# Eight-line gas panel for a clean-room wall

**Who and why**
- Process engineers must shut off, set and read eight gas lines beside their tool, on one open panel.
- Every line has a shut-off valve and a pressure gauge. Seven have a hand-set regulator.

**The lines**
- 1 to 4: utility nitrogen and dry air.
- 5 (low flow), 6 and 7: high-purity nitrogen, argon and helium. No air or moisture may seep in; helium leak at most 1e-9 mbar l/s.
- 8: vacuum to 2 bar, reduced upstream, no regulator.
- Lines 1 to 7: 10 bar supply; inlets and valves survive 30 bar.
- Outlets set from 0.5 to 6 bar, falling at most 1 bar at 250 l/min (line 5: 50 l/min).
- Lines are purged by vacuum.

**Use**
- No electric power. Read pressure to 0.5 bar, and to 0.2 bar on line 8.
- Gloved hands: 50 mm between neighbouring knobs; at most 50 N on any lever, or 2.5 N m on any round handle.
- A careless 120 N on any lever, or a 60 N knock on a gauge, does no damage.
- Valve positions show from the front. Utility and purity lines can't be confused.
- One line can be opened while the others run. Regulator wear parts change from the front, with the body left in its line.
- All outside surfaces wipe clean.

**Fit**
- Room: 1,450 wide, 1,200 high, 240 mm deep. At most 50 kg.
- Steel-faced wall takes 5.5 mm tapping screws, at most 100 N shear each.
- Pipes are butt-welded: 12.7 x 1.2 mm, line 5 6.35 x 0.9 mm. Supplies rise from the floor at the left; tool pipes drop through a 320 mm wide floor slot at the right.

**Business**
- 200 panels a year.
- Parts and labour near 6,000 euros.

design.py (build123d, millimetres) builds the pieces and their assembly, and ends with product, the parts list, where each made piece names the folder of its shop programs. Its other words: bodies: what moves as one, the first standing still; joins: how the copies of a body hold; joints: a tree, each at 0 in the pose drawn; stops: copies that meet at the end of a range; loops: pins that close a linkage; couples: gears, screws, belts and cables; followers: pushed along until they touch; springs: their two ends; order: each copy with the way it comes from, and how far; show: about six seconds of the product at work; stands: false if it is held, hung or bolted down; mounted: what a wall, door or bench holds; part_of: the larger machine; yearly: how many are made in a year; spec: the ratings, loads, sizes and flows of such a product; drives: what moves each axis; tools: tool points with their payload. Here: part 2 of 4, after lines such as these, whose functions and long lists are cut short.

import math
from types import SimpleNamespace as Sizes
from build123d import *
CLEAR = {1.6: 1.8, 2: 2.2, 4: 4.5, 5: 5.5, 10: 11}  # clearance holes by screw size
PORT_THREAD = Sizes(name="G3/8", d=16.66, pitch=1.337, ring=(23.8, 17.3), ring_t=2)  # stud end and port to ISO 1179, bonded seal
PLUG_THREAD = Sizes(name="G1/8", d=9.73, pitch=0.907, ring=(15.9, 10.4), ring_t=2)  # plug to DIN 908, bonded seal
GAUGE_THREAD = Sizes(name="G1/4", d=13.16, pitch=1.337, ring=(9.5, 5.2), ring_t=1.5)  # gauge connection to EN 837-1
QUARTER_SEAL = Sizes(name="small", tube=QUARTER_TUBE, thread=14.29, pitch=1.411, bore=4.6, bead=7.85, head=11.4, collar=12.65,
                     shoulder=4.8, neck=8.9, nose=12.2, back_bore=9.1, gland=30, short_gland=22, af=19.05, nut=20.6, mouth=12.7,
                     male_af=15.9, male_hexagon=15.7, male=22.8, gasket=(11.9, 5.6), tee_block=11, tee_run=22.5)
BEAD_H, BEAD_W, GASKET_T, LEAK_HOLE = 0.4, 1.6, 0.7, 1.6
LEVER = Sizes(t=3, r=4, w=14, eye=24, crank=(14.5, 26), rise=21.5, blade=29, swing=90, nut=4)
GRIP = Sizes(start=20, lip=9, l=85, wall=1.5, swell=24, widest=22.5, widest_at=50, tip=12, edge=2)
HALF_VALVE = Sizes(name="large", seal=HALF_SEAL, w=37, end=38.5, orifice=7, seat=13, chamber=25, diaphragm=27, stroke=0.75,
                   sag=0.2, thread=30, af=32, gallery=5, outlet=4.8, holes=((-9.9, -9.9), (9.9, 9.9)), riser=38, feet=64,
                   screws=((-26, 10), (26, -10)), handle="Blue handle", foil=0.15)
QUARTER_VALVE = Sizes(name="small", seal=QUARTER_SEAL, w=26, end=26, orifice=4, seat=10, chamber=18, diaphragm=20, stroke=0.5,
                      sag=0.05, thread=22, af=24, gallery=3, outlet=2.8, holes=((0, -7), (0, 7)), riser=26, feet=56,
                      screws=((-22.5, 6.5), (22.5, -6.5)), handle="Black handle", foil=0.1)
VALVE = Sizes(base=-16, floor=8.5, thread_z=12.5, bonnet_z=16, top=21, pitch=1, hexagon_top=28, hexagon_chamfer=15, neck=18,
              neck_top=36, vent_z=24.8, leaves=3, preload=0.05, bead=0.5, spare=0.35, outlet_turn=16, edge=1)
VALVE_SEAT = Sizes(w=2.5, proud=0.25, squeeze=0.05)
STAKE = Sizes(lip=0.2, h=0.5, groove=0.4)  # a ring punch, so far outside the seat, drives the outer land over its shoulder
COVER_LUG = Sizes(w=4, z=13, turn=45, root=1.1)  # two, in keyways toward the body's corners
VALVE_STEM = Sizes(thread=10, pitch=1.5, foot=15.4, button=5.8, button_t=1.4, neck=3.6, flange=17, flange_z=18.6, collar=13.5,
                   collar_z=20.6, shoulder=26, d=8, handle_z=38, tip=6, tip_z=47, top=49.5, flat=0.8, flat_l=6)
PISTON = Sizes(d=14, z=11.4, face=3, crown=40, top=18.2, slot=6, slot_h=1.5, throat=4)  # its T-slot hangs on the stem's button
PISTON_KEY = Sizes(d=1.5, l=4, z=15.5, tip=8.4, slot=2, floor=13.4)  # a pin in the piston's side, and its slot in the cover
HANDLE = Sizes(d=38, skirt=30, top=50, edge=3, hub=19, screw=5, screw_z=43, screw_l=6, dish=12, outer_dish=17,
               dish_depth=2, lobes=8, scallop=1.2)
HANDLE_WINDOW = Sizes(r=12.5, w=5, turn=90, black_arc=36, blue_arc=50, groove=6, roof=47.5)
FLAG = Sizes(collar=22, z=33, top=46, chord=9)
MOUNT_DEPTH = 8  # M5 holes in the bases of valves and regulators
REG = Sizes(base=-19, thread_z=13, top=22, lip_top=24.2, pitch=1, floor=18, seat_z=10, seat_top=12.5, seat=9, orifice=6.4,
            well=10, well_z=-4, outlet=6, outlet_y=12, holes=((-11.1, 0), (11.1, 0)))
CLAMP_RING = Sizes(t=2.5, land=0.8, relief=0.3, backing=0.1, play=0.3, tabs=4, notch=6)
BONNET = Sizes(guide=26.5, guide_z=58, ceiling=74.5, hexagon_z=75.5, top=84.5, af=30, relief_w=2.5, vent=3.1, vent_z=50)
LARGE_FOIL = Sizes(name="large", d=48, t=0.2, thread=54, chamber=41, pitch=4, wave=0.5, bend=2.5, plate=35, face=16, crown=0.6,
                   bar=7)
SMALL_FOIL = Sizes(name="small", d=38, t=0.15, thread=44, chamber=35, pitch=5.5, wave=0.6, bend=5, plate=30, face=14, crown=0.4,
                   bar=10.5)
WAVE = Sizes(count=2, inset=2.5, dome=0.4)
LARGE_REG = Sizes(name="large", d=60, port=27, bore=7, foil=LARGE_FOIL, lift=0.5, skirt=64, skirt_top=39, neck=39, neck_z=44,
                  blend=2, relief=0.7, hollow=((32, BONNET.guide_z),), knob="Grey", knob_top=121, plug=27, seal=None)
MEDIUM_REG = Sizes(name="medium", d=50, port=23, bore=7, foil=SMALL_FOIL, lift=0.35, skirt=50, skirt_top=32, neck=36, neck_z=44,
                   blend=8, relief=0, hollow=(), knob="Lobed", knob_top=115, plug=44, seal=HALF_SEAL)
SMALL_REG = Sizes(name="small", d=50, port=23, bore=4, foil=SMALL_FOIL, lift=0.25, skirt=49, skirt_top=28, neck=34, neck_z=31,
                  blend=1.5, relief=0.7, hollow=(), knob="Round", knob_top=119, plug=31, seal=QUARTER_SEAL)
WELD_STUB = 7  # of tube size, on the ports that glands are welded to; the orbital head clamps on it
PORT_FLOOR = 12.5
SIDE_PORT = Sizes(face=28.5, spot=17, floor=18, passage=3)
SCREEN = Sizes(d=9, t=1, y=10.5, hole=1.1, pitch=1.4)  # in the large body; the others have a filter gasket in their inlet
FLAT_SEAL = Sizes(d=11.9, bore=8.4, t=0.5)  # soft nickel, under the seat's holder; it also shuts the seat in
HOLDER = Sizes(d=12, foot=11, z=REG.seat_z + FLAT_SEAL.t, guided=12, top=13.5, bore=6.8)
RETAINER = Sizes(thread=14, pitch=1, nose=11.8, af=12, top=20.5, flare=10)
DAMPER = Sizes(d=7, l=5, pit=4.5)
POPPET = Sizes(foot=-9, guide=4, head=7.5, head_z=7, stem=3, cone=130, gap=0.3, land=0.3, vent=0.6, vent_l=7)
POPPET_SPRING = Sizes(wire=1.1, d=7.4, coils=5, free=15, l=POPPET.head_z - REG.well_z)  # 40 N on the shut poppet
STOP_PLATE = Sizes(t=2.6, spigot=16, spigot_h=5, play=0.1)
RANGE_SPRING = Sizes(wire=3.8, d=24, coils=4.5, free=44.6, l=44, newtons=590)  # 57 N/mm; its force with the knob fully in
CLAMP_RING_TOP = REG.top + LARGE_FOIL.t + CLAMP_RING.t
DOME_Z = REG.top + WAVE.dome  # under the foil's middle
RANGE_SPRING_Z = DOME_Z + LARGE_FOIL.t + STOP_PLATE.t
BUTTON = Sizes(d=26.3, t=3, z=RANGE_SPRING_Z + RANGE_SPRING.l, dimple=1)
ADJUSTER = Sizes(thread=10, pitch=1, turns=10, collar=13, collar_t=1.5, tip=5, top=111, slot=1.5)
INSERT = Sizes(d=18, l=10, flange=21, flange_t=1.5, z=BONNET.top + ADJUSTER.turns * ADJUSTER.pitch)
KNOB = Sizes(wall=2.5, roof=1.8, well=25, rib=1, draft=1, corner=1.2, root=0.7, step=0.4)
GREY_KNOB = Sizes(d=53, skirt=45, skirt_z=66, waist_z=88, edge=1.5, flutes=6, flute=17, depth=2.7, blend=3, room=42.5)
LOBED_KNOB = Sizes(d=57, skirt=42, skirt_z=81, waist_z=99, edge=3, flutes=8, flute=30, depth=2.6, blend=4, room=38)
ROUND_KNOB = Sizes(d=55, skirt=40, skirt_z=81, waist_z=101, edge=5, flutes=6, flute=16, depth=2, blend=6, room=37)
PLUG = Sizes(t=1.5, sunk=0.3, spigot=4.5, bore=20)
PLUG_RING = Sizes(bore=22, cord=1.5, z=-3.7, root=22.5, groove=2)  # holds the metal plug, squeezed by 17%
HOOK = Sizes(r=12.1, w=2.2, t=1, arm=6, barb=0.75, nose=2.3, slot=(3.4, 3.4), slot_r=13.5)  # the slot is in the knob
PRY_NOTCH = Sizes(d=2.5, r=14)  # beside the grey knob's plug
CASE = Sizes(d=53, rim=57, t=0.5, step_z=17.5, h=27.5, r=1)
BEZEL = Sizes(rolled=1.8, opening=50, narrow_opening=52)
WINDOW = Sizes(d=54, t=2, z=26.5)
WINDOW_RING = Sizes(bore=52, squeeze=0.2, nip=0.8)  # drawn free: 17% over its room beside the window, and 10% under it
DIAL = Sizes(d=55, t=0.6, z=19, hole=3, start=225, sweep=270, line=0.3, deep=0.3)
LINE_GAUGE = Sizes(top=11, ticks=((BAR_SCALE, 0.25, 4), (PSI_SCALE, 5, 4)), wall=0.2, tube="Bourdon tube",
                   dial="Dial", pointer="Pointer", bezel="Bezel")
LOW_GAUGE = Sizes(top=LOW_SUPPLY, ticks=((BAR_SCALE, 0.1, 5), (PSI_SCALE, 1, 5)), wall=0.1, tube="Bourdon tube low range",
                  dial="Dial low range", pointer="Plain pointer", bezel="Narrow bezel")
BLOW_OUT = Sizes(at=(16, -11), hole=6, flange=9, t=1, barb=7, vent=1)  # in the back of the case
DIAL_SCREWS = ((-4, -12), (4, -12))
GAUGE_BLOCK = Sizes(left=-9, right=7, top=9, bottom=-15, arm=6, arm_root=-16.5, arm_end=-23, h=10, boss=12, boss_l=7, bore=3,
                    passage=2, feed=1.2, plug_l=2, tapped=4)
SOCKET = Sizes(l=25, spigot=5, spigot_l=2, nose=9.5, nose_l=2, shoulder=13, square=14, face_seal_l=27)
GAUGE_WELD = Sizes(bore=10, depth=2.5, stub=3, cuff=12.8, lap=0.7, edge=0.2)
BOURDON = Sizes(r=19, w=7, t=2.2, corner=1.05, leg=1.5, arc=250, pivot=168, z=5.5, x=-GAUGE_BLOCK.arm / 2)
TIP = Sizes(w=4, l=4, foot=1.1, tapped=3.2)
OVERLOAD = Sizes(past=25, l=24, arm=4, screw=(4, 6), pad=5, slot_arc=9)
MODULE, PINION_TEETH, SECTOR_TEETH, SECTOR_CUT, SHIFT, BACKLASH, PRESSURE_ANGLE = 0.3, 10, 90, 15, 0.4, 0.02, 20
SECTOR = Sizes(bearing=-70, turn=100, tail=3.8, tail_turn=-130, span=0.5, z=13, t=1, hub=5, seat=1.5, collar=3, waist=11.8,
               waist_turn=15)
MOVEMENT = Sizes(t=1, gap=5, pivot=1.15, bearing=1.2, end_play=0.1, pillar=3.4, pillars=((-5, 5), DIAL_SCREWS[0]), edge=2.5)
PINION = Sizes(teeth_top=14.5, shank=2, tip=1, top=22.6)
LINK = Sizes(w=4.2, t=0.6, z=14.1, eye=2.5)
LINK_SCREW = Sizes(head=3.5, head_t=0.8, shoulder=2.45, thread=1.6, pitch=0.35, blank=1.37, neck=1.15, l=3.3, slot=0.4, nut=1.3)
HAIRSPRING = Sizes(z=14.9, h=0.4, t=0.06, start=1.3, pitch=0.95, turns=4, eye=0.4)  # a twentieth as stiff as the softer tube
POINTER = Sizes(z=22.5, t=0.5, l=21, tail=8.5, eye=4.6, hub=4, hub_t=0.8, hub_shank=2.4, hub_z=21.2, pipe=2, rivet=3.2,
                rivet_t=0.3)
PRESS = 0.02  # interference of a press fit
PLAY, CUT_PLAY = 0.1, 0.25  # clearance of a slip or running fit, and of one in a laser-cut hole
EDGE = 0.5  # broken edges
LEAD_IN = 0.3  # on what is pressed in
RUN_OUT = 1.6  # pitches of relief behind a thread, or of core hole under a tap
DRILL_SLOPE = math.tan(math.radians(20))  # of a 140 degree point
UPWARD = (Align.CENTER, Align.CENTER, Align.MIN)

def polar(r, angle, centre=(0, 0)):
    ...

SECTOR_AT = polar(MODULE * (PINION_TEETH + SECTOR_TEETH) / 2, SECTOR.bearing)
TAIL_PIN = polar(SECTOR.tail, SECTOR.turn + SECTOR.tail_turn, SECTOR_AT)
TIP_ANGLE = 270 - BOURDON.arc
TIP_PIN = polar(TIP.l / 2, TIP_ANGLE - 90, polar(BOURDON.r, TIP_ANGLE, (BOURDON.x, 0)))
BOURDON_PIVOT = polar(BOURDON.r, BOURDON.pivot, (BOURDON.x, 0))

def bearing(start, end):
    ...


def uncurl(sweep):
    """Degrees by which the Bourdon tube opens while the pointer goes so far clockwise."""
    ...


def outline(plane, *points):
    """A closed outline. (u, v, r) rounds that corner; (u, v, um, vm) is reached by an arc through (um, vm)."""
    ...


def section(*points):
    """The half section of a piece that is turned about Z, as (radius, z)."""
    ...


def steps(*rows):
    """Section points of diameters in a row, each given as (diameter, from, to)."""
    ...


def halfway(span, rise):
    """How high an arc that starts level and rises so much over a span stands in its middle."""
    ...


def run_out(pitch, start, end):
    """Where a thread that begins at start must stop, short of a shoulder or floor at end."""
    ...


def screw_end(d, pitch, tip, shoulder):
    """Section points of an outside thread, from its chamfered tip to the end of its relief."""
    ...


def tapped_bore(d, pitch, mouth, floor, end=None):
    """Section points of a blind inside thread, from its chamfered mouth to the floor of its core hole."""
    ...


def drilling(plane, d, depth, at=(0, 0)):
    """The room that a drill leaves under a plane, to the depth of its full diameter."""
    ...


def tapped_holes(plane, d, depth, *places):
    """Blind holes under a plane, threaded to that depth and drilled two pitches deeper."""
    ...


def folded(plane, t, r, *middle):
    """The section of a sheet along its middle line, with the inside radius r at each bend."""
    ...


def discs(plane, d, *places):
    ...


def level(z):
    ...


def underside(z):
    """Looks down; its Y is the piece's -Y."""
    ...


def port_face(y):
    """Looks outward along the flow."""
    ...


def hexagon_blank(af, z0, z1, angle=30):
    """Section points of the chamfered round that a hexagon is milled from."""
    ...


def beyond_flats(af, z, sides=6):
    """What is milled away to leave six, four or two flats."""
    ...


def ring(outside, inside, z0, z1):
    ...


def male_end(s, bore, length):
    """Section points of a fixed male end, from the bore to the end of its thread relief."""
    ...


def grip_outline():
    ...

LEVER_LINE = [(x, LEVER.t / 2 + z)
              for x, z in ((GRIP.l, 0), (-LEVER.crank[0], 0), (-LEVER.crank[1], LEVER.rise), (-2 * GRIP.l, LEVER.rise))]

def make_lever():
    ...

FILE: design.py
def make_lever_grip():
    """Moulded over the lever's handle and the top of its crank."""
    g = GRIP
    with BuildPart() as part:
        extrude(folded(Plane.XZ, LEVER.t + 2 * g.wall, LEVER.r - g.wall, *LEVER_LINE[1:]), g.widest, both=True)
        extrude(grip_outline(), g.l, both=True, mode=Mode.INTERSECT)
        fillet(part.edges().filter_by(Plane.YZ, reverse=True) + part.edges().group_by(Axis.X)[0].filter_by(Axis.Y), g.edge)
        split(bisect_by=Plane.YZ.offset(-g.start), keep=Keep.BOTTOM)
        split(bisect_by=Plane((-g.start, 0, g.lip),
                              z_dir=(LEVER.crank[0] - LEVER.crank[1], 0, LEVER.rise)))  # its lower lip ends square
        add(make_lever(), mode=Mode.SUBTRACT)
    return part.part


# ======== Diaphragm valves
def valve_turn(v):
    return 360 * v.stroke / VALVE_STEM.pitch


def valve_stack(v):
    return VALVE.leaves * v.foil


def valve_ledge(v):
    """Where the diaphragm's rim lies."""
    return PISTON.z - v.stroke - valve_stack(v) + v.sag


def piston_rise(r):
    """Of its crowned face, at that radius."""
    return PISTON.crown - math.sqrt(PISTON.crown ** 2 - (r - PISTON.face / 2) ** 2)


def seat_top(v, r):
    """The seat's face at that radius; it is dished to the piston's crown."""
    return valve_ledge(v) - v.sag + piston_rise(r) + VALVE_SEAT.squeeze


def seat_lands(v):
    """Where the metal lands meet the seat, inside and outside it, each as (radius, z)."""
    return [(r, seat_top(v, r) - VALVE_SEAT.proud) for r in (v.seat / 2 - VALVE_SEAT.w, v.seat / 2 - STAKE.lip)]


def valve_outlets(v):
    return [polar((v.chamber - v.gallery) / 2, 90 + side * VALVE.outlet_turn) for side in (-1, 1)]


def turned_valve_body(v):
    """With its two ends, the bonnet's thread, and one face for the diaphragm's ledge and the seat's lands."""
    s, c, ledge, (inner, outer) = v.seal, VALVE, valve_ledge(v), seat_lands(v)
    end = [(p[0], v.end - p[1], *((p[2], v.end - p[3]) if len(p) == 4 else ())) for p in male_end(s, 0, v.end - v.w / 2)]
    with BuildPart() as part:
        with Locations((0, 0, c.base)):
            Box(v.w, v.w, c.top - c.base, align=UPWARD)
        chamfer(part.edges().filter_by(Plane.XY), c.edge)
        revolve(outline(Plane.XY, *end, (0, v.w / 2)), Axis.Y)  # face seal male end
        mirror(about=Plane.XZ)
        revolve(section((0, c.top), *tapped_bore(v.thread, c.pitch, c.top, c.thread_z), *steps((v.diaphragm, c.thread_z, ledge)),
                        (v.chamber / 2, ledge), (v.chamber / 2 - v.gallery, outer[1]), outer, inner,
                        *steps((v.orifice, inner[1], 0)), (0, -DRILL_SLOPE * v.orifice / 2)), Axis.Z, mode=Mode.SUBTRACT)
        add(drilling(port_face(-v.end), s.bore, v.end + 1), mode=Mode.SUBTRACT)  # inlet, to the middle of the seat
        add(drilling(port_face(v.end), s.bore, v.end - v.chamber / 2 + v.gallery), mode=Mode.SUBTRACT)  # outlet
    return part.part


def valve_body(v, staked=True):
    c, ledge, wall, punch = VALVE, valve_ledge(v), v.seat / 2, v.seat / 2 + STAKE.groove
    edge, land = seat_lands(v)[1]
    lip = [(wall, land - STAKE.h), (edge, land), (punch - STAKE.lip, land), (punch, land - STAKE.h / 2),
           (punch + STAKE.lip, land)] if staked else []
    with BuildPart() as part:
        add(turned_valve_body(v))
        revolve(section(*steps((v.seat - 2 * VALVE_SEAT.w, c.thread_z, c.floor)), (wall, c.floor), *lip, (wall, c.thread_z)),
                Axis.Z, mode=Mode.SUBTRACT)  # the seat's groove
        add(ring(v.chamber, v.chamber - 2 * v.gallery, c.floor, c.thread_z), mode=Mode.SUBTRACT)
        add([drilling(level(ledge), v.outlet, ledge, at) for at in valve_outlets(v)], mode=Mode.SUBTRACT)
        with BuildSketch(level(c.thread_z)):  # keyways for the cover's lugs
            SlotCenterToCenter(v.thread, COVER_LUG.w, rotation=COVER_LUG.turn)
        extrude(amount=c.top - c.thread_z, mode=Mode.SUBTRACT)
        add(tapped_holes(underside(c.base), 5, MOUNT_DEPTH, *[(x, -y) for x, y in v.holes]), mode=Mode.SUBTRACT)
    return part.part


def valve_seat(v):
    """It ends the stroke, and takes the stem's thrust on its whole face."""
    c, ((inner, _), (outer, land)) = VALVE, seat_lands(v)
    with BuildPart() as part:
        revolve(section((inner, c.floor), (v.seat / 2 - LEAD_IN, c.floor),
                        *steps((v.seat + 3 * PRESS, c.floor + LEAD_IN, land - STAKE.h)), (outer, land),
                        (outer, seat_top(v, outer)), (inner, seat_top(v, inner))), Axis.Z)
    return part.part


def valve_dome(v):
    """How high a free leaf stands in its middle."""
    return v.stroke - v.sag + VALVE.preload


def valve_diaphragm(v):
    r, dome = v.chamber / 2, valve_dome(v)
    flank = dome - halfway(r, dome)
    with BuildPart() as part:
        revolve(section((0, dome), (r, 0, r / 2, flank), *steps((v.diaphragm - PLAY, 0, v.foil)), (r, v.foil),
                        (0, dome + v.foil, r / 2, flank + v.foil)), Axis.Z)
    return part.part


def cover_top(v):
    return VALVE_STEM.flange_z - v.stroke - VALVE.spare


def cover_outline(v):
    with BuildSketch() as plan:
        Circle((v.diaphragm - PLAY / 2) / 2)
        SlotCenterToCenter(v.thread, COVER_LUG.w - 2 * PLAY, rotation=COVER_LUG.turn)
        fillet(plan.vertices().sort_by_distance((0, 0, 0))[:4], COVER_LUG.root)
    return plan.sketch


def valve_cover(v):
    """Its bead clamps the diaphragm's rim, and its lugs keep the bonnet's drag off the leaves.
    It backs the dome, and guides and keys the piston."""
    c, key, rim, d = VALVE, PISTON_KEY, valve_ledge(v) + valve_stack(v), v.diaphragm - PLAY / 2
    boss, inner, outer = cover_top(v), PISTON.d / 2, v.chamber / 2

    def roof(r):
        return r, rim + (valve_dome(v) + c.preload) * (1 - (r / outer) ** 2)

    with BuildPart() as part:
        revolve(section((outer + c.bead, rim), *steps((d, rim + LEAD_IN, c.bonnet_z), (VALVE_STEM.flange, c.bonnet_z, boss)),
                        (inner, boss), (*roof(inner), LEAD_IN), (*roof(outer), *roof((inner + outer) / 2))), Axis.Z)
        with BuildSketch(level(COVER_LUG.z)):
            add(cover_outline(v))
            Circle(outer, mode=Mode.SUBTRACT)
        extrude(amount=c.bonnet_z - COVER_LUG.z)
        with BuildSketch(level(key.floor)):
            SlotCenterPoint((0, key.tip / 2), (0, key.tip), key.slot)
        extrude(amount=boss - key.floor, mode=Mode.SUBTRACT)
    return part.part


def valve_bonnet(v):
    c, s, collar = VALVE, VALVE_STEM, VALVE.top + RUN_OUT * VALVE.pitch
    with BuildPart() as part:
        revolve(section(*screw_end(v.thread, c.pitch, c.bonnet_z, collar),
                        *hexagon_blank(v.af, collar, c.hexagon_top, c.hexagon_chamfer),
                        *steps((c.neck, c.hexagon_top, c.neck_top), (s.thread, c.neck_top, s.shoulder),
                               (s.collar + EDGE, s.shoulder, s.collar_z + EDGE),
                               (s.flange + EDGE, s.collar_z + EDGE, c.bonnet_z))), Axis.Z)
        extrude(beyond_flats(v.af, 0), c.neck_top, mode=Mode.SUBTRACT)
        extrude(discs(Plane.XZ, LEAK_HOLE, (0, c.vent_z)), v.af, mode=Mode.SUBTRACT)  # leak port, facing down
    return part.part


def make_valve_body_large():
    return valve_body(HALF_VALVE)


def make_valve_body_small():
    return valve_body(QUARTER_VALVE)


def make_valve_seat_large():
    return valve_seat(HALF_VALVE)


def make_valve_seat_small():
    return valve_seat(QUARTER_VALVE)


def make_valve_diaphragm_large():
    return valve_diaphragm(HALF_VALVE)


def make_valve_diaphragm_small():
    return valve_diaphragm(QUARTER_VALVE)


def make_valve_cover_large():
    return valve_cover(HALF_VALVE)


def make_valve_cover_small():
    return valve_cover(QUARTER_VALVE)


def make_valve_bonnet_large():
    return valve_bonnet(HALF_VALVE)


def make_valve_bonnet_small():
    return valve_bonnet(QUARTER_VALVE)


def make_valve_stem():
    """Its button turns in the keyed piston. Its collar stops it when the valve is open."""
    s, rim = VALVE_STEM, VALVE_STEM.foot + VALVE_STEM.button_t
    with BuildPart() as part:
        revolve(section((0, s.foot), *steps((s.button, s.foot, rim), (s.neck, rim, s.flange_z),
                                            (s.flange, s.flange_z, s.collar_z), (s.collar, s.collar_z, s.shoulder)),
                        *screw_end(s.thread, s.pitch, s.handle_z, s.shoulder)[:0:-1], (s.thread / 2 - EDGE, s.handle_z),
                        *steps((s.d - PLAY / 2, s.handle_z, s.tip_z), (s.tip, s.tip_z, s.top - 1)), (s.tip / 2 - 1, s.top),
                        (0, s.top)), Axis.Z)
        with Locations((s.d - s.flat, 0, HANDLE.screw_z)):  # flat for the set screw
            Box(s.d, s.d, s.flat_l, mode=Mode.SUBTRACT)
    return part.part


def make_valve_piston():
    p, key, r = PISTON, PISTON_KEY, (PISTON.d - PLAY) / 2
    flank = (r + p.face / 2) / 2
    with BuildPart() as part:
        revolve(section((0, p.z), (0, p.top), (r, p.top), (r, p.z + piston_rise(r), LEAD_IN),
                        (p.face / 2, p.z, flank, p.z + piston_rise(flank))), Axis.Z)
        with Locations((0, 0, VALVE_STEM.foot)):
            Box(p.d, p.slot, p.slot_h, align=UPWARD, mode=Mode.SUBTRACT)
            Box(p.d, p.throat, p.d, align=UPWARD, mode=Mode.SUBTRACT)
        add(drilling(port_face(r), key.d, r + key.l - key.tip, (0, -key.z)), mode=Mode.SUBTRACT)
    return part.part


def handle(arc, *face):
    """With a window of so many degrees, and those section points on its face."""
    h, s, w, side = HANDLE, VALVE_STEM, HANDLE_WINDOW, Plane.YZ.offset(HANDLE.d / 2)
    room = 2 * w.r + w.groove
    with BuildPart() as part:
        revolve(section((h.d / 2 - 2, h.skirt), (h.d / 2, h.skirt + 6), (h.d / 2, h.top, h.edge), *face,
                        *steps((s.d, h.top - h.dish_depth, s.handle_z), (room, s.handle_z, h.skirt))), Axis.Z)
        add(ring(room, 2 * w.r - w.groove, h.skirt, w.roof), mode=Mode.SUBTRACT)  # for the flag
        with BuildSketch(level(w.roof)):
            SlotArc(Edge.make_circle(w.r, start_angle=w.turn - arc / 2, end_angle=w.turn + arc / 2), w.w)
        extrude(amount=h.top - w.roof, mode=Mode.SUBTRACT)
        add(drilling(side, CLEAR[h.screw], (h.d - h.hub) / 2, (0, h.screw_z)), mode=Mode.SUBTRACT)
        extrude(discs(Plane.YZ, h.screw, (0, h.screw_z)), h.d, mode=Mode.SUBTRACT)  # tapped M5
    return part.part


def make_blue_handle():
    h = HANDLE
    with BuildPart() as part:
        add(handle(HANDLE_WINDOW.blue_arc, *steps((h.dish, h.top, h.top - h.dish_depth))))
        with BuildSketch(level(h.skirt)):
            with PolarLocations(h.d - h.scallop, h.lobes):
                Circle(h.d / 2)
        extrude(amount=h.top - h.skirt, mode=Mode.SUBTRACT)
    return part.part


def make_black_handle():
    h, step = HANDLE, HANDLE.top - HANDLE.dish_depth / 2
    return handle(HANDLE_WINDOW.black_arc, *steps((h.outer_dish, h.top, step), (h.dish, step, h.top - h.dish_depth)))


def make_position_flag():
    """A cup on the bonnet's knurled neck, of whose wall one tongue is left."""
    f, w, c = FLAG, HANDLE_WINDOW, VALVE
    with BuildPart() as part:
        revolve(section(*steps((f.collar, c.hexagon_top, f.z), (2 * w.r + w.w, f.z, f.top), (2 * w.r - w.w, f.top, c.neck_top),
                               (c.neck - 4 * PRESS, c.neck_top, c.hexagon_top + EDGE)), (c.neck / 2 + EDGE, c.hexagon_top)),
                Axis.Z)
        with Locations((f.chord - HANDLE.d / 2, 0, c.neck_top)):
            Box(HANDLE.d, HANDLE.d, f.top, align=UPWARD, mode=Mode.SUBTRACT)
    return part.part


# ======== Regulators
def pipe_port(plane, pipe, depth):
    """The room of a port with a pipe thread."""
    with BuildPart() as room:
        revolve(section((0, 0), *tapped_bore(pipe.d, pipe.pitch, 0, -depth), (0, -depth)), Axis.Z)
    return plane * room.part


def lip_d(f):
    """Outside the lip on a regulator's body, which the bonnet's thread passes over."""
    return f.thread - 1.4 * REG.pitch


def regulator_body(r):
    """The diaphragm lies on a ledge inside a notched lip; the floor of the pit ends the poppet's lift."""
    c, p, f, pit = REG, SIDE_PORT, r.foil, POPPET.foot - r.lift
    with BuildPart() as part:
        revolve(section((0, c.base), (r.d / 2 - 1, c.base), *steps((r.d, c.base + 1, c.thread_z - EDGE)),
                        (r.d / 2 - EDGE, c.thread_z), *screw_end(f.thread, c.pitch, c.top, c.thread_z)[::-1],
                        (lip_d(f) / 2, c.lip_top), *steps((f.d + PLAY, c.lip_top, c.top)),
                        (f.chamber / 2 - LEAD_IN, c.top, LEAD_IN), (f.chamber / 2 - LEAD_IN, c.floor),
                        *tapped_bore(RETAINER.thread, RETAINER.pitch, c.floor, HOLDER.guided),
                        *steps((HOLDER.d, HOLDER.guided, c.seat_z), (c.well, c.seat_z, c.well_z),
                               (DAMPER.d, c.well_z, c.well_z - DAMPER.l), (DAMPER.pit, c.well_z - DAMPER.l, pit)),
                        (0, pit)), Axis.Z)
        with Locations((0, 0, c.top + f.t)), PolarLocations(f.d / 2, CLAMP_RING.tabs):
            Box(CLAMP_RING.notch, CLAMP_RING.notch, CLAMP_RING.t, align=UPWARD, mode=Mode.SUBTRACT)
        with Locations((0, -r.port - r.d / 2, c.base), (0, r.port + r.d / 2, c.base)):  # port faces
            Box(r.d, r.d, c.thread_z - c.base, align=UPWARD, mode=Mode.SUBTRACT)
        add(drilling(port_face(-r.port), r.bore, r.port), mode=Mode.SUBTRACT)  # inlet, under the seat
        add(drilling(port_face(r.port), r.bore, r.port - c.outlet_y + 1), mode=Mode.SUBTRACT)
        # Outlet, from under the diaphragm
        add(drilling(level(c.floor), c.outlet, c.floor + 1, (0, c.outlet_y)), mode=Mode.SUBTRACT)
        add(tapped_holes(underside(c.base), 5, MOUNT_DEPTH, *c.holes), mode=Mode.SUBTRACT)  # two M5, 22.2 apart
        if r.seal:  # stubs with the gland's own wall, for a butt weld right through
            for face in (port_face(-r.port), port_face(r.port)):
                extrude(discs(face, r.seal.tube.d), WELD_STUB)
                add(drilling(face.offset(WELD_STUB), r.seal.bore, WELD_STUB + 1), mode=Mode.SUBTRACT)
        else:
            add([pipe_port(port_face(side * r.port), PORT_THREAD, r.port - PORT_FLOOR) for side in (-1, 1)], mode=Mode.SUBTRACT)
            add(drilling(port_face(-r.port), SCREEN.d, r.port - SCREEN.y + EDGE), mode=Mode.SUBTRACT)
            extrude(discs(Plane.YZ.offset(p.face), p.spot), r.d, mode=Mode.SUBTRACT)
            # Spare gauge port on the outlet side
            add(pipe_port(Plane.YZ.offset(p.face), PLUG_THREAD, p.face - p.floor), mode=Mode.SUBTRACT)
            add(drilling(level(c.floor), p.passage, c.floor, (p.floor, 0)), mode=Mode.SUBTRACT)
    return part.part


def clamp_ring_outline(f):
    c = CLAMP_RING
    with BuildSketch() as plan:
        Circle((f.d - PLAY) / 2)
        with PolarLocations(f.d / 2, c.tabs):
            Rectangle(c.notch, c.notch - CUT_PLAY)
        Circle((lip_d(f) - CUT_PLAY) / 2, mode=Mode.INTERSECT)
    return plan.sketch


def clamp_ring(f):
    c, foot, bore, land = CLAMP_RING, REG.top + f.t, (f.plate + CLAMP_RING.play) / 2, f.chamber / 2
    with BuildPart() as part:
        revolve(section((bore, CLAMP_RING_TOP), (bore, foot + c.backing),
                        (land, foot, (bore + land) / 2, foot + halfway(land - bore, c.backing)), (land + c.land, foot),
                        (land + c.land + c.relief, foot + c.relief), *steps((f.thread, foot + c.relief, CLAMP_RING_TOP))), Axis.Z)
        extrude(clamp_ring_outline(f), CLAMP_RING_TOP, mode=Mode.INTERSECT)
    return part.part


def regulator_bonnet(r):
    """Its shoulder turns on the clamp ring; its ledge catches the stop plate if the outlet pressure runs away."""
    b, f, rim, mouth = BONNET, r.foil, CLAMP_RING_TOP, REG.thread_z + EDGE
    ledge, relief = RANGE_SPRING_Z + STOP_PLATE.play, run_out(REG.pitch, mouth, rim)
    groove = [*steps((r.neck - 2 * r.relief, r.neck_z, r.neck_z + b.relief_w)), (r.neck / 2, r.neck_z + b.relief_w + r.relief)]
    neck_root = groove if r.relief else [(r.neck / 2, r.neck_z, 1)]
    with BuildPart() as part:
        revolve(section((r.skirt / 2 - EDGE, mouth), (r.skirt / 2, mouth + EDGE), (r.skirt / 2, r.skirt_top, r.blend),
                        *neck_root, (r.neck / 2, b.top - 1), (r.neck / 2 - 1, b.top),
                        *steps((ADJUSTER.thread, b.top, b.ceiling), (b.guide, b.ceiling, ledge), (f.chamber, ledge, rim),
                               (f.thread + LEAD_IN, rim, relief), (f.thread, relief, mouth + LEAD_IN)),
                        (f.thread / 2 + LEAD_IN, mouth)), Axis.Z)
        for d, z in r.hollow:
            extrude(discs(level(ledge), d), z - ledge, mode=Mode.SUBTRACT)
        extrude(beyond_flats(b.af, b.hexagon_z), b.top, mode=Mode.SUBTRACT)  # hexagon under the knob
        extrude(discs(Plane.XZ, b.vent, (0, b.vent_z)), r.skirt, mode=Mode.SUBTRACT)  # leak port, facing down
    return part.part


def regulator_diaphragm(f):
    """An unpierced foil whose convolutions climb from its clamped rim to its flat middle."""
    rim, flanks = f.t / 2, 2 * WAVE.count
    waves = [(f.chamber / 2 - WAVE.inset - k * f.pitch / 2, rim + WAVE.dome * k / flanks - f.wave * (k % 2))
             for k in range(flanks + 1)]
    with BuildPart() as part:
        revolve(folded(Plane.XZ, f.t, f.bend, (f.d / 2, rim), *waves, (0, rim + WAVE.dome)), Axis.Z)
    return part.part


def make_regulator_body_large():
    return regulator_body(LARGE_REG)


def make_regulator_body_medium():
    return regulator_body(MEDIUM_REG)


def make_regulator_body_small():
    return regulator_body(SMALL_REG)


def make_regulator_bonnet_large():
    return regulator_bonnet(LARGE_REG)


def make_regulator_bonnet_medium():
    return regulator_bonnet(MEDIUM_REG)


def make_regulator_bonnet_small():
    return regulator_bonnet(SMALL_REG)


def make_regulator_diaphragm_large():
    return regulator_diaphragm(LARGE_FOIL)


def make_regulator_diaphragm_small():
    return regulator_diaphragm(SMALL_FOIL)


def make_clamp_ring_large():
    return clamp_ring(LARGE_FOIL)


def make_clamp_ring_small():
    return clamp_ring(SMALL_FOIL)


def poppet_cone(d):
    """Where the shut poppet's cone has that diameter. It is blunt, so that a short lift opens it wide."""
    return REG.seat_z + (REG.orifice / 2 + POPPET.land - d / 2) / math.tan(math.radians(POPPET.cone / 2))


def make_poppet():
    """The diaphragm pushes it open by its tip; its spring and the supply shut it."""
    p, tip = POPPET, DOME_Z - POPPET.gap
    with BuildPart() as part:
        revolve(section((0, p.foot), (p.guide / 2 - EDGE, p.foot),
                        *steps((p.guide - PLAY, p.foot + EDGE, p.head_z), (p.head, p.head_z, poppet_cone(p.head))),
                        (p.stem / 2, poppet_cone(p.stem)), (p.stem / 2, tip, EDGE), (0, tip)), Axis.Z)
        with Locations((p.guide - p.vent, 0, p.foot)):  # a flat bleeds the pit under the damper
            Box(p.guide, p.guide, p.vent_l, align=UPWARD, mode=Mode.SUBTRACT)
    return part.part


def coil_spring(s):
    return ring(s.d, s.d - 2 * s.wire, 0, s.l)


def make_poppet_spring():
    return coil_spring(POPPET_SPRING)


def make_range_spring():
    return coil_spring(RANGE_SPRING)


def make_poppet_damper():
    """Guides the poppet's foot, and keeps it from humming; the spring stands on it and holds it down."""
    low = REG.well_z - DAMPER.l
    with BuildPart() as part:
        revolve(section((DAMPER.d / 2 - LEAD_IN / 2, low),
                        *steps((DAMPER.d + 2 * PRESS, low + LEAD_IN, REG.well_z), (POPPET.guide, REG.well_z, low))), Axis.Z)
    return part.part


def make_flat_seal():
    return ring(FLAT_SEAL.d, FLAT_SEAL.bore, 0, FLAT_SEAL.t)


def make_seat_holder():
    """Takes the retainer's load, so that the soft seat in it keeps its shape."""
    h = HOLDER
    with BuildPart() as part:
        revolve(section((h.foot / 2, h.z), *steps((h.d - PLAY / 2, h.z + LEAD_IN, h.top), (h.bore, h.top, REG.seat_top),
                                                  (REG.seat, REG.seat_top, h.z))), Axis.Z)
    return part.part


def make_regulator_seat():
    """Its land is narrow, so that the poppet's spring alone seals on it. Its nose reaches through the flat seal."""
    c, foot = REG, REG.seat_z
    with BuildPart() as part:
        revolve(section(*steps((FLAT_SEAL.bore - CUT_PLAY, foot, HOLDER.z), (c.seat + 3 * PRESS, HOLDER.z, c.seat_top - LEAD_IN)),
                        (c.seat / 2 - LEAD_IN, c.seat_top), *steps((c.orifice, c.seat_top, poppet_cone(c.orifice))),
                        (c.orifice / 2 + POPPET.land, foot)), Axis.Z)
    return part.part


def make_seat_retainer():
    """A socket spanner goes over the poppet's stem onto its hexagon. Its bore flares, to let the gas out under the diaphragm."""
    r, low, high = RETAINER, HOLDER.top, REG.floor
    with BuildPart() as part:
        revolve(section((r.nose / 2, low), *steps((r.thread, low + r.pitch, high - EDGE), (r.thread - EDGE, high, r.top - EDGE)),
                        (r.af / 2, r.top), (r.flare / 2, r.top), *steps((HOLDER.bore, high + EDGE, low))), Axis.Z)
        extrude(beyond_flats(r.af, high), r.top - high, mode=Mode.SUBTRACT)
    return part.part


def stop_plate(f):
    """Lies on the foil, centred by the clamp ring. Its crowned face backs the foil, and leaves it free as the poppet lifts."""
    p, face, seat = STOP_PLATE, DOME_Z + f.t, RANGE_SPRING_Z
    span = (f.plate - f.face) / 2
    with BuildPart() as part:
        revolve(section((0, face), (f.face / 2, face),
                        (f.plate / 2, face + f.crown, (f.face + span) / 2, face + halfway(span, f.crown)), (f.plate / 2, seat),
                        *steps((p.spigot, seat, seat + p.spigot_h)), (0, seat + p.spigot_h)), Axis.Z)
    return part.part


def make_stop_plate_large():
    return stop_plate(LARGE_FOIL)


def make_stop_plate_small():
    return stop_plate(SMALL_FOIL)


def make_spring_button():
    b, p = BUTTON, STOP_PLATE
    with BuildPart() as part:
        revolve(section((0, -p.spigot_h), *steps((p.spigot, -p.spigot_h, 0), (b.d, 0, b.t),
                                                 (ADJUSTER.tip + 1, b.t, b.t - b.dimple)), (0, b.t - b.dimple)), Axis.Z)
    return part.part


def make_adjusting_screw():
    a, tip, collar = ADJUSTER, BUTTON.z + BUTTON.t - BUTTON.dimple, BONNET.ceiling
    with BuildPart() as part:
        revolve(section((0, tip), (a.tip / 2, tip, 1), (a.tip / 2, collar - a.collar_t),
                        *steps((a.collar, collar - a.collar_t, collar)),
                        *screw_end(a.thread, a.pitch, a.top, collar)[::-1], (0, a.top)), Axis.Z)
        with Locations((0, 0, a.top)):  # a driver holds it here while the knob is locked
            Box(a.slot, a.collar, 2 * a.slot, mode=Mode.SUBTRACT)
    return part.part


def drafted(d, start, end, way, *corner):
    """Section points of a moulded wall that has that diameter at start, and widens (1) or narrows (-1) toward end,
    where a corner radius may follow."""
    return [(d / 2, start), (d / 2 + way * abs(end - start) * math.tan(math.radians(KNOB.draft)), end, *corner)]


def make_knob_insert():
    """Tapered and knurled; it is pressed hot into the knob's boss."""
    i = INSERT
    with BuildPart() as part:
        revolve(section(*steps((i.flange, 0, i.flange_t)), *drafted(i.d + 4 * PRESS, i.flange_t, i.l - 1, -1),
                        (i.d / 2 - EDGE, i.l), *steps((ADJUSTER.thread, i.l, 0))), Axis.Z)
    return part.part


def knob_outline(k, z, wall=0):
    """A knob's fluted outline, or that of the room behind so thick a wall."""
    with BuildSketch(level(z)) as sketch:
        Circle(k.d / 2 - wall)
        with PolarLocations((k.d + k.flute) / 2 - k.depth, k.flutes, 180 / k.flutes):
            Circle(k.flute / 2 + wall, mode=Mode.SUBTRACT)
        fillet(sketch.vertices(), k.blend - wall)
    return sketch.sketch


def fluted(k, z, wall=0):
    """That outline, drafted from the knob's waist up to z."""
    with BuildPart() as part:
        extrude(knob_outline(k, k.waist_z, wall), z - k.waist_z)
        draft(part.faces().filter_by(GeomType.CYLINDER), level(k.waist_z), KNOB.draft)
    return part.part


def blades(r, size, start, end):
    """The rooms of two opposite mould blades of that size, which narrow from start to end."""
    with BuildPart() as room:
        with BuildSketch(level(start)):
            with PolarLocations(r, 2):
                Rectangle(*size)
        extrude(amount=end - start, taper=KNOB.draft)
    return room.part


def plug_ledge(r):
    return r.knob_top - PLUG.sunk - PLUG.t


def make_grey_knob():
    """Cut from aluminium bar: a tapered skirt over the bonnet's neck, a tapped web, and the well for the lock nut."""
    k, r, ledge, web = GREY_KNOB, LARGE_REG, plug_ledge(LARGE_REG), INSERT.z + INSERT.l
    with BuildPart() as part:
        extrude(knob_outline(k, k.skirt_z), r.knob_top - k.skirt_z)
        fillet(part.faces().sort_by(Axis.Z)[-1].edges(), k.edge)
        revolve(section((k.skirt / 2, k.skirt_z), (k.d, k.skirt_z), (k.d / 2 + PLAY, k.waist_z)), Axis.Z, mode=Mode.SUBTRACT)
        revolve(section((0, k.skirt_z), *steps((k.room, k.skirt_z, INSERT.z), (ADJUSTER.thread, INSERT.z, web),
                                               (KNOB.well, web, ledge), (r.plug + EDGE, ledge, r.knob_top)), (0, r.knob_top)),
                Axis.Z, mode=Mode.SUBTRACT)
        extrude(discs(level(ledge), PRY_NOTCH.d, polar(PRY_NOTCH.r, 180 / k.flutes)), r.knob_top - ledge, mode=Mode.SUBTRACT)
    return part.part


def make_grey_knob_plug():
    p, o, spigot, end = PLUG, PLUG_RING, KNOB.well - 2 * PLAY, -PLUG.t - PLUG.spigot
    with BuildPart() as part:
        revolve(section((0, 0), *steps((LARGE_REG.plug, 0, -p.t), (spigot, -p.t, end + LEAD_IN)), (spigot / 2 - LEAD_IN, end),
                        *steps((p.bore, end, -p.t)), (0, -p.t)), Axis.Z)
        add(ring(KNOB.well, o.root, o.z - o.groove / 2, o.z + o.groove / 2), mode=Mode.SUBTRACT)
    return part.part


def knob_head(k, r):
    """A moulded knob's fluted part, with the plug's seat and the well for the lock nut."""
    ledge, web = plug_ledge(r), INSERT.z + INSERT.l
    with BuildPart() as part:
        add(fluted(k, r.knob_top))
        fillet(part.faces().sort_by(Axis.Z)[-1].edges(), k.edge)
        revolve(section((0, r.knob_top), *drafted(r.plug + EDGE, r.knob_top, ledge, -1, 2 * PLAY),
                        *drafted(KNOB.well, ledge, web, -1, KNOB.corner), (0, web)), Axis.Z, mode=Mode.SUBTRACT)
    return part.part


def rib_pocket(k, r, floor, roof):
    """The room between two ribs, from the well's wall out to the radius r."""
    with BuildPart() as room:
        with BuildSketch(level(floor)) as plan:
            Circle(r)
            Circle((KNOB.well + 1.5 * KNOB.wall) / 2, mode=Mode.SUBTRACT)
            with PolarLocations(r, k.flutes, 180 / k.flutes):
                Rectangle(r, KNOB.rib, mode=Mode.SUBTRACT)
            fillet(plan.vertices(), KNOB.corner)
        extrude(plan.faces().sort_by(Axis.X)[-1].moved(Pos(0, 0, floor)), roof - floor, dir=(0, 0, 1))
        draft(room.faces().filter_by(Plane.XY, reverse=True), level(floor), KNOB.draft)
        fillet(room.edges().group_by(Axis.Z)[-1], KNOB.root)
    return room.part


def knob(k, r):
    """A moulded shell: a rim that is open behind, a skirt over the bonnet's neck, and a ribbed boss for the insert."""
    w, boss, floor, roof = KNOB.wall, INSERT.z + INSERT.flange_t, INSERT.z + INSERT.l - KNOB.wall, plug_ledge(r) - KNOB.roof
    skirt = section((0, k.skirt_z), *drafted(k.skirt, k.skirt_z, roof, 1), (0, roof))
    room = drafted(k.room, k.skirt_z, floor, -1, KNOB.step - PLAY)
    with BuildPart() as part:
        revolve(skirt, Axis.Z)
        split(bisect_by=level(k.waist_z), keep=Keep.BOTTOM)
        add(knob_head(k, r))
        with BuildPart(mode=Mode.SUBTRACT) as rim:
            add(fluted(k, roof, w))
            revolve(skirt, Axis.Z, mode=Mode.SUBTRACT)
            fillet(rim.edges().group_by(Axis.Z)[-1], KNOB.root)
        revolve(section((0, k.skirt_z), *room, *drafted(INSERT.d + 2 * w, boss, floor, 1, KNOB.corner)[::-1],
                        *drafted(INSERT.d, boss, roof, -1), (0, roof)), Axis.Z, mode=Mode.SUBTRACT)
        pocket = rib_pocket(k, room[-1][0] - KNOB.step, floor, roof)
        with PolarLocations(0, k.flutes):
            add(pocket, mode=Mode.SUBTRACT)
        # The plug's hooks catch at their ends
        add(blades(HOOK.slot_r, HOOK.slot, boss, plug_ledge(r) - HOOK.arm), mode=Mode.SUBTRACT)
    return part.part


def make_lobed_knob():
    return knob(LOBED_KNOB, MEDIUM_REG)


def make_round_knob():
    return knob(ROUND_KNOB, SMALL_REG)


HOOK_CREST = LEAD_IN - HOOK.barb - HOOK.arm - PLUG.t  # under the plug's face

def knob_plug(r):
    """A disc with two snap hooks, whose barbs slope at 45 degrees: they draw it home, and let go when it is prised off."""
    h, catch = HOOK, -PLUG.t - HOOK.arm
    (wide, root), (narrow, tip) = drafted(h.w, -PLUG.t, catch - h.nose, -1)
    with BuildPart() as part:
        revolve(section((h.r, HOOK_CREST + h.barb), *steps((2 * (h.r + h.barb), HOOK_CREST, HOOK_CREST - LEAD_IN)),
                        (h.r - PLAY, tip), *drafted(2 * (h.r - h.t), tip, root, -1, EDGE), (0, root), (0, 0), (h.r, 0)), Axis.Z)
        extrude(outline(Plane.YZ, (-wide, root), (-narrow, tip), (narrow, tip), (wide, root)), r.plug, both=True,
                mode=Mode.INTERSECT)
        extrude(discs(Plane.XY, r.plug), root)
    return part.part


def make_lobed_knob_plug():
    return knob_plug(MEDIUM_REG)


def make_round_knob_plug():
    return knob_plug(SMALL_REG)


# ======== Gauges
PLATE_TOP = GAUGE_BLOCK.h + MOVEMENT.t  # of the lower movement plate
BRIDGE_Z = PLATE_TOP + MOVEMENT.gap  # underside of the upper one
SPACER_T = DIAL.z - BRIDGE_Z - MOVEMENT.t
LINK_PIN_Z = LINK.z + LINK.t + MOVEMENT.end_play
LINK_SHOULDER = SECTOR.z + SECTOR.t - LINK_PIN_Z  # from under the link screw's head
BLOCK_SCREWS = (*MOVEMENT.pillars, OVERLOAD.screw)


def socket_weld_end(bore, length):
    """Section points from the root of the stub, over the cuff, to the socket's own bore."""
    w, cone = GAUGE_WELD, length - GAUGE_WELD.depth
    return [*steps((w.cuff, length - w.stub, length + w.lap), (GAUGE_BLOCK.boss, length + w.lap, length), (w.bore, length, cone)),
            (bore / 2, cone - DRILL_SLOPE * (w.bore - bore) / 2)]


def make_gauge_socket_pipe_thread():
    s, bore = SOCKET, GAUGE_BLOCK.bore
    with BuildPart() as part:  # G1/4 B to EN 837-1
        revolve(section(*steps((s.spigot, -s.spigot_l, 0), (s.nose, 0, s.nose_l)),
                        *screw_end(GAUGE_THREAD.d, GAUGE_THREAD.pitch, s.nose_l, s.shoulder),
                        *steps((s.square + 4, s.shoulder, s.l - GAUGE_WELD.stub)), *socket_weld_end(bore, s.l),
                        (bore / 2, -s.spigot_l)), Axis.Z)
        extrude(beyond_flats(s.square, 0, 4), s.l, mode=Mode.SUBTRACT)
    return part.part


def make_gauge_socket_face_seal():
    s, length = QUARTER_SEAL, SOCKET.face_seal_l
    with BuildPart() as part:  # face seal 1/4 male
        revolve(section(*male_end(s, s.bore, s.male_hexagon), *hexagon_blank(s.male_af, s.male_hexagon, length - GAUGE_WELD.stub),
                        *socket_weld_end(s.bore, length)), Axis.Z)
        extrude(beyond_flats(s.male_af, 0), length, mode=Mode.SUBTRACT)
    return part.part


def block_outline(z):
    """Its left shoulder slopes away, so that the beam reaches all round the tube's foot."""
    b, arm = GAUGE_BLOCK, GAUGE_BLOCK.arm / 2
    return outline(level(z), (b.left, b.top, 3), (b.left, b.arm_root - arm - b.left, 2), (-arm, b.arm_root, 2), (-arm, b.arm_end),
                   (arm, b.arm_end), (b.right, b.bottom, 3), (b.right, b.top, 3))


def tube_section(plane, shift=0):
    """The outside of the Bourdon tube, or a line so far outside it."""
    b = BOURDON
    with BuildSketch(plane) as sketch:
        RectangleRounded(b.t + 2 * shift, b.w + 2 * shift, b.corner + shift)
    return sketch.sketch


def make_gauge_block():
    """Carries the Bourdon tube and the movement, and leads the gas from the socket into the tube."""
    b, arm = GAUGE_BLOCK, GAUGE_BLOCK.arm / 2
    with BuildPart() as part:
        extrude(block_outline(CASE.t), b.h - CASE.t)
        extrude(discs(level(-b.boss_l), b.boss - PLAY), b.boss_l + CASE.t)
        chamfer(part.edges().group_by(Axis.Z)[0], GAUGE_WELD.edge)
        add(drilling(underside(-b.boss_l), b.bore, b.boss_l + BOURDON.z + b.bore / 2), mode=Mode.SUBTRACT)
        add(drilling(underside(-b.boss_l), GAUGE_WELD.bore, GAUGE_WELD.depth), mode=Mode.SUBTRACT)
        extrude(discs(Plane.XZ, b.passage, (0, BOURDON.z)), -b.arm_end, mode=Mode.SUBTRACT)
        extrude(discs(Plane.YZ, b.feed, (-BOURDON.r, BOURDON.z)), -arm, mode=Mode.SUBTRACT)
        side = Plane((-arm, -BOURDON.r, BOURDON.z), (0, 1, 0), (1, 0, 0))
        extrude(tube_section(side, PLAY / 4), BOURDON.leg, mode=Mode.SUBTRACT)
        add(tapped_holes(level(b.h), 2, b.tapped, *BLOCK_SCREWS), mode=Mode.SUBTRACT)
    return part.part


def make_block_plug():
    with BuildPart() as part:
        Cylinder(GAUGE_BLOCK.passage / 2, GAUGE_BLOCK.plug_l, align=UPWARD)
    return part.part


def bourdon_tube(gauge):
    """A hard-drawn, flattened tube, curled clockwise from its foot at the bottom to its tip."""
    b = BOURDON
    ends = [Plane(polar(b.r, angle), polar(1, angle), polar(1, angle + way)) for angle, way in ((TIP_ANGLE, -90), (270, 90))]
    tip, foot = [tube_section(end) - tube_section(end, -gauge.wall) for end in ends]
    with BuildPart() as part:
        revolve(tip, Axis.Z, b.arc)
        for wall, end in zip((tip, foot), ends):
            extrude(wall, b.leg, dir=end.z_dir)
    return part.part


def make_bourdon_tube():
    return bourdon_tube(LINE_GAUGE)


def make_bourdon_tube_low_range():
    return bourdon_tube(LOW_GAUGE)


def make_bourdon_tip():
    """Closes the tube, and carries the link's screw."""
    top = SECTOR.z + SECTOR.t
    with BuildPart() as part:
        with Locations((0, 0, TIP.foot)):
            Box(TIP.w, TIP.l, top - TIP.foot, align=UPWARD)
        extrude(tube_section(Plane((0, TIP.l / 2, BOURDON.z), (1, 0, 0), (0, -1, 0)), PLAY / 4), BOURDON.leg, mode=Mode.SUBTRACT)
        add(tapped_holes(level(top), LINK_SCREW.thread, TIP.tapped, (0, 0)), mode=Mode.SUBTRACT)
    return part.part


def make_link():
    length = math.dist(TIP_PIN, TAIL_PIN)
    with BuildPart() as part:
        with BuildSketch():
            with Locations((length / 2, 0)):
                SlotCenterToCenter(length, LINK.w)
        extrude(amount=LINK.t)
        extrude(discs(Plane.XY, LINK.eye, (0, 0), (length, 0)), LINK.t, mode=Mode.SUBTRACT)
    return part.part


def make_link_screw():
    s, shoulder = LINK_SCREW, LINK_SHOULDER
    with BuildPart() as part:
        revolve(section((0, -s.l), *steps((s.thread, -s.l, shoulder - s.pitch), (s.neck, shoulder - s.pitch, shoulder),
                                          (s.shoulder, shoulder, 0), (s.head, 0, s.head_t)), (0, s.head_t)), Axis.Z)
        with Locations((0, 0, s.head_t)):
            Box(s.head, s.slot, s.head_t, mode=Mode.SUBTRACT)
    return part.part


def involute_teeth(teeth, shift, which):
    """Outline points of the teeth named; tooth 0 stands on the X axis."""
    pitch, angle = MODULE * teeth / 2, math.radians(PRESSURE_ANGLE)
    base, root, tip = pitch * math.cos(angle), pitch + MODULE * (shift - 1.25), pitch + MODULE * (shift + 1)
    foot = max(base, root)
    waist = (foot + tip) / 2
    thickness = MODULE * (math.pi / 2 + 2 * shift * math.tan(angle)) - BACKLASH

    def flank(r, k, side):
        roll = math.acos(base / max(r, base))
        return polar(r, 360 * k / teeth
                     + side * math.degrees(thickness / (2 * pitch) + math.tan(angle) - angle - math.tan(roll) + roll))

    return [point for k in which for point in (flank(root, k, -1), flank(foot, k, -1), (*flank(tip, k, -1), *flank(waist, k, -1)),
                                               flank(tip, k, 1), (*flank(foot, k, 1), *flank(waist, k, 1)), flank(root, k, 1))]


SECTOR_RIM = involute_teeth(SECTOR_TEETH, -SHIFT, range(-(SECTOR_CUT // 2), SECTOR_CUT // 2 + 1))


def sector_outline(*rim):
    """The fan with that rim, waisted to clear the pillar, the hub, and the tail that the link pulls."""
    s = SECTOR
    flank = [(0, 1), polar(s.waist, s.waist_turn), polar(s.waist, 180 * SECTOR_CUT / SECTOR_TEETH)]
    with BuildSketch() as sketch:
        add(outline(Plane.XY, *[(x, -y) for x, y in flank], *rim, *reversed(flank)))
        Circle(s.hub / 2)
        with Locations(polar((s.tail + s.span) / 2, s.tail_turn)):
            SlotCenterToCenter(s.tail + s.span, LINK.w, rotation=s.tail_turn)
        with Locations(polar(s.tail, s.tail_turn)):  # the link's screw is shifted in this slot to set the span, by up to 13%
            SlotCenterToCenter(2 * s.span, CLEAR[LINK_SCREW.thread], rotation=s.tail_turn, mode=Mode.SUBTRACT)
    return sketch.sketch


def make_sector():
    s = SECTOR
    with BuildPart() as part:
        extrude(sector_outline(*SECTOR_RIM), s.t)
        extrude(discs(Plane.XY, s.seat), s.t, mode=Mode.SUBTRACT)
    return part.part


def make_sector_arbor():
    m, s = MOVEMENT, SECTOR
    foot, top = GAUGE_BLOCK.h + 2 * m.end_play, BRIDGE_Z + m.t - 2 * m.end_play
    low, high = PLATE_TOP + m.end_play, BRIDGE_Z - m.end_play
    with BuildPart() as part:
        revolve(section((0, foot), *steps((m.pivot, foot, low), (s.collar, low, s.z), (s.seat + PRESS, s.z, high),
                                          (m.pivot, high, top)), (0, top)), Axis.Z)
    return part.part


def pinion_arbor(d):
    """The pinion's turned shape, with that diameter where the teeth stand."""
    m, p = MOVEMENT, PINION
    foot, low, high = GAUGE_BLOCK.h + 2 * m.end_play, PLATE_TOP + m.end_play, BRIDGE_Z - m.end_play
    with BuildPart() as part:
        revolve(section((0, foot), *steps((m.pivot, foot, low), (d, low, p.teeth_top), (p.shank, p.teeth_top, high),
                                          (m.pivot, high, POINTER.hub_z - LEAD_IN), (p.tip + PRESS, POINTER.hub_z, p.top)),
                        (0, p.top)), Axis.Z)
    return part.part


def make_pinion():
    low = PLATE_TOP + MOVEMENT.end_play
    with BuildPart() as part:
        add(pinion_arbor(PINION.shank))
        extrude(outline(level(low), *involute_teeth(PINION_TEETH, SHIFT, range(PINION_TEETH))), PINION.teeth_top - low)
    return part.part


def overload(gauge):
    """Degrees by which the Bourdon tube opens until its tip meets the stop."""
    return uncurl(DIAL.sweep + OVERLOAD.past - reading(gauge, 0))


def stop_turn(gauge):
    """How the overload stop stands once it is set: its edge meets the tip's outer corner."""
    corner = polar(TIP.l / 2, TIP_ANGLE + 90, polar(TIP.w / 2, TIP_ANGLE, TIP_PIN))
    stopped = polar(math.dist(BOURDON_PIVOT, corner), bearing(BOURDON_PIVOT, corner) + overload(gauge), BOURDON_PIVOT)
    return bearing(MOVEMENT.pillars[0], stopped)


def make_overload_stop():
    """Its arm reaches over the tube, and stops the tip before the sector runs out of mesh."""
    o, m = OVERLOAD, MOVEMENT
    slot = Edge.make_circle(math.dist(m.pillars[0], o.screw), start_angle=-o.slot_arc, end_angle=0)
    with BuildPart() as part:
        with BuildSketch():
            add(outline(Plane.XY, (0, 0), (o.l, 0, EDGE), (o.l, o.arm, EDGE), (0, o.arm)))
            Circle(o.arm)
            SlotArc(slot, o.pad)
            SlotArc(slot, CLEAR[2], mode=Mode.SUBTRACT)
            Circle((m.pillar + CUT_PLAY) / 2, mode=Mode.SUBTRACT)
        extrude(amount=m.t)
    return part.part


def movement_plate(corner, hole):
    """Spans the pillars, the sector's arbor and that corner; hole: for one more screw."""
    m = MOVEMENT
    with BuildPart() as part:
        with BuildSketch():
            Polygon(*m.pillars, SECTOR_AT, corner, align=None)
            offset(amount=m.edge)
        extrude(amount=m.t)
        extrude(discs(Plane.XY, CLEAR[2], *m.pillars, hole), m.t, mode=Mode.SUBTRACT)
        extrude(discs(Plane.XY, m.bearing, (0, 0), SECTOR_AT), m.t, mode=Mode.SUBTRACT)
    return part.part


def make_movement_plate():
    return movement_plate((0, 0), DIAL_SCREWS[1])


def make_movement_base():
    return movement_plate(OVERLOAD.screw, OVERLOAD.screw)


def make_movement_pillar():
    return ring(MOVEMENT.pillar, CLEAR[2], 0, MOVEMENT.gap)


def make_dial_spacer():
    (left, y), (right, _) = DIAL_SCREWS
    with BuildPart() as part:
        with BuildSketch():
            with Locations((0, y)):
                SlotCenterToCenter(right - left, CLEAR[2] + 2 * SPACER_T)
        extrude(amount=SPACER_T)
        extrude(discs(Plane.XY, CLEAR[2], (left, y)), SPACER_T, mode=Mode.SUBTRACT)
        extrude(discs(Plane.XY, 2, (right, y)), SPACER_T, mode=Mode.SUBTRACT)  # tapped M2
    return part.part


def make_gauge_case():
    c, half = CASE, CASE.t / 2
    step = c.step_z - half * math.tan(math.radians(22.5))  # the dial lies on this 45 degree step
    with BuildPart() as part:
        revolve(folded(Plane.XZ, c.t, c.r, (GAUGE_BLOCK.boss / 2, half), (c.d / 2 - half, half), (c.d / 2 - half, step),
                       (c.rim / 2 - half, step + (c.rim - c.d) / 2), (c.rim / 2 - half, c.h)), Axis.Z)
        extrude(discs(Plane.XY, BLOW_OUT.hole, BLOW_OUT.at), c.t, mode=Mode.SUBTRACT)
    return part.part


def bezel(opening, rolled=True):
    """Once it has pressed the window down, its edge is rolled under the case's step."""
    c, skirt, lip = CASE, (CASE.rim + CASE.t) / 2, WINDOW.z + WINDOW.t + CASE.t / 2
    knee = (skirt, c.step_z + (c.rim - c.d) / 2 - 1.5 * c.t * math.tan(math.radians(22.5)))
    edge = [polar(BEZEL.rolled, 225, knee), knee] if rolled else [polar(BEZEL.rolled - PLAY, 270, knee)]
    with BuildPart() as part:
        revolve(folded(Plane.XZ, c.t, c.r, *edge, (skirt, lip), (opening / 2, lip)), Axis.Z)
    return part.part


def make_bezel():
    return bezel(BEZEL.opening)


def make_narrow_bezel():
    return bezel(BEZEL.narrow_opening)


def make_window():
    with BuildPart() as part:
        Cylinder(WINDOW.d / 2, WINDOW.t, align=UPWARD)
    return part.part


def make_window_ring():
    """Spaces the window from the dial, and seals it in the case."""
    w, foot = WINDOW_RING, DIAL.z + DIAL.t
    ledge, top = WINDOW.z + w.nip, CASE.h + w.nip
    with BuildPart() as part:
        revolve(section((DIAL.d / 2, foot), *steps((CASE.rim - 2 * CASE.t + w.squeeze, foot + 1, top),
                                                   (WINDOW.d - w.squeeze, top, ledge), (w.bore, ledge, foot))), Axis.Z)
    return part.part


def reading(gauge, bar):
    """Degrees from the scale's start to that pressure."""
    return DIAL.sweep * (bar + 1) / (gauge.top + 1)


def dial_ticks(gauge):
    """Each tick as (angle, the radius where it begins, where it ends)."""
    for scale, step, major in gauge.ticks:
        bar = step * scale.bar
        for k in range(math.ceil(-1 / bar), round(gauge.top / bar) + 1):
            yield DIAL.start - reading(gauge, k * bar), scale.r, scale.short if k % major else scale.long


def dial(gauge):
    d = DIAL
    with BuildPart() as part:
        Cylinder(d.d / 2, d.t, align=UPWARD)
        Hole(d.hole / 2)
        with Locations(*DIAL_SCREWS):
            Hole(CLEAR[2] / 2)
        with BuildSketch(level(d.t)):
            ticks = list(dial_ticks(gauge))
            for start, end in sorted({tick[1:] for tick in ticks}):
                with Locations(*[Location(polar((start + end) / 2, angle), angle) for angle, _, r in ticks if r == end]):
                    Rectangle(abs(end - start), d.line)
        extrude(amount=-d.deep, mode=Mode.SUBTRACT)
    return part.part


def make_dial():
    return dial(LINE_GAUGE)


def make_dial_low_range():
    return dial(LOW_GAUGE)


def pointer(tail, root, end):
    """A tapered needle whose tail widens from root to end."""
    p = POINTER
    with BuildPart() as part:
        extrude(outline(Plane.XY, (p.l, -0.3), (p.l, 0.3), (0, 0.9), (-2, root / 2), (-tail, end / 2), (-tail, -end / 2),
                        (-2, -root / 2), (0, -0.9)), p.t)
        extrude(discs(Plane.XY, p.eye), p.t)
        Hole(p.hub_shank / 2)
    return part.part


def make_pointer():
    return pointer(POINTER.tail, 1.4, 6)


def make_plain_pointer():
    return pointer(POINTER.tail + 4, 2, 2.6)


def pointer_hub(riveted):
    """Riveted into the pointer, which its pipe holds clear of the dial's screws; its soft metal gives way to the pinion's tip."""
    p, head, bore = POINTER, POINTER.z + POINTER.t, PINION.tip
    end = p.z - p.rivet_t * (1 if riveted else (p.rivet ** 2 - p.pipe ** 2) / (p.hub_shank ** 2 - p.pipe ** 2))
    tail = [(p.rivet, end, p.z), (p.hub_shank, p.z, head)] if riveted else [(p.hub_shank, end, head)]
    with BuildPart() as part:
        revolve(section(*steps((p.pipe, p.hub_z, end), *tail, (p.hub, head, head + p.hub_t),
                               (bore, head + p.hub_t, p.hub_z))), Axis.Z)
    return part.part


def make_pointer_hub():
    return pointer_hub(riveted=True)


# ======== Bought parts
def make_hairspring():
    """A flat spiral from a collet on the pinion to an eye on the nearer pillar, which lies on the X axis."""
    h = HAIRSPRING
    with BuildPart() as part:
        with BuildSketch():
            for k in range(2 * h.turns):
                r = h.start + h.pitch * (2 * k + 1) / 4
                with Locations(((1 if k % 2 else -1) * h.pitch / 4, 0)):
                    add(outline(Plane.XY, (r + h.t / 2, 0), (-r - h.t / 2, 0, 0, r + h.t / 2), (-r + h.t / 2, 0),
                                (r - h.t / 2, 0, 0, r - h.t / 2)), rotation=180 * k)
            for x, bore in ((0, PINION.shank), (math.hypot(*MOVEMENT.pillars[0]), MOVEMENT.pillar)):
                with Locations((x, 0)):
                    Circle(bore / 2 + h.eye)
                    Circle(bore / 2, mode=Mode.SUBTRACT)
        extrude(amount=h.h)
    return part.part
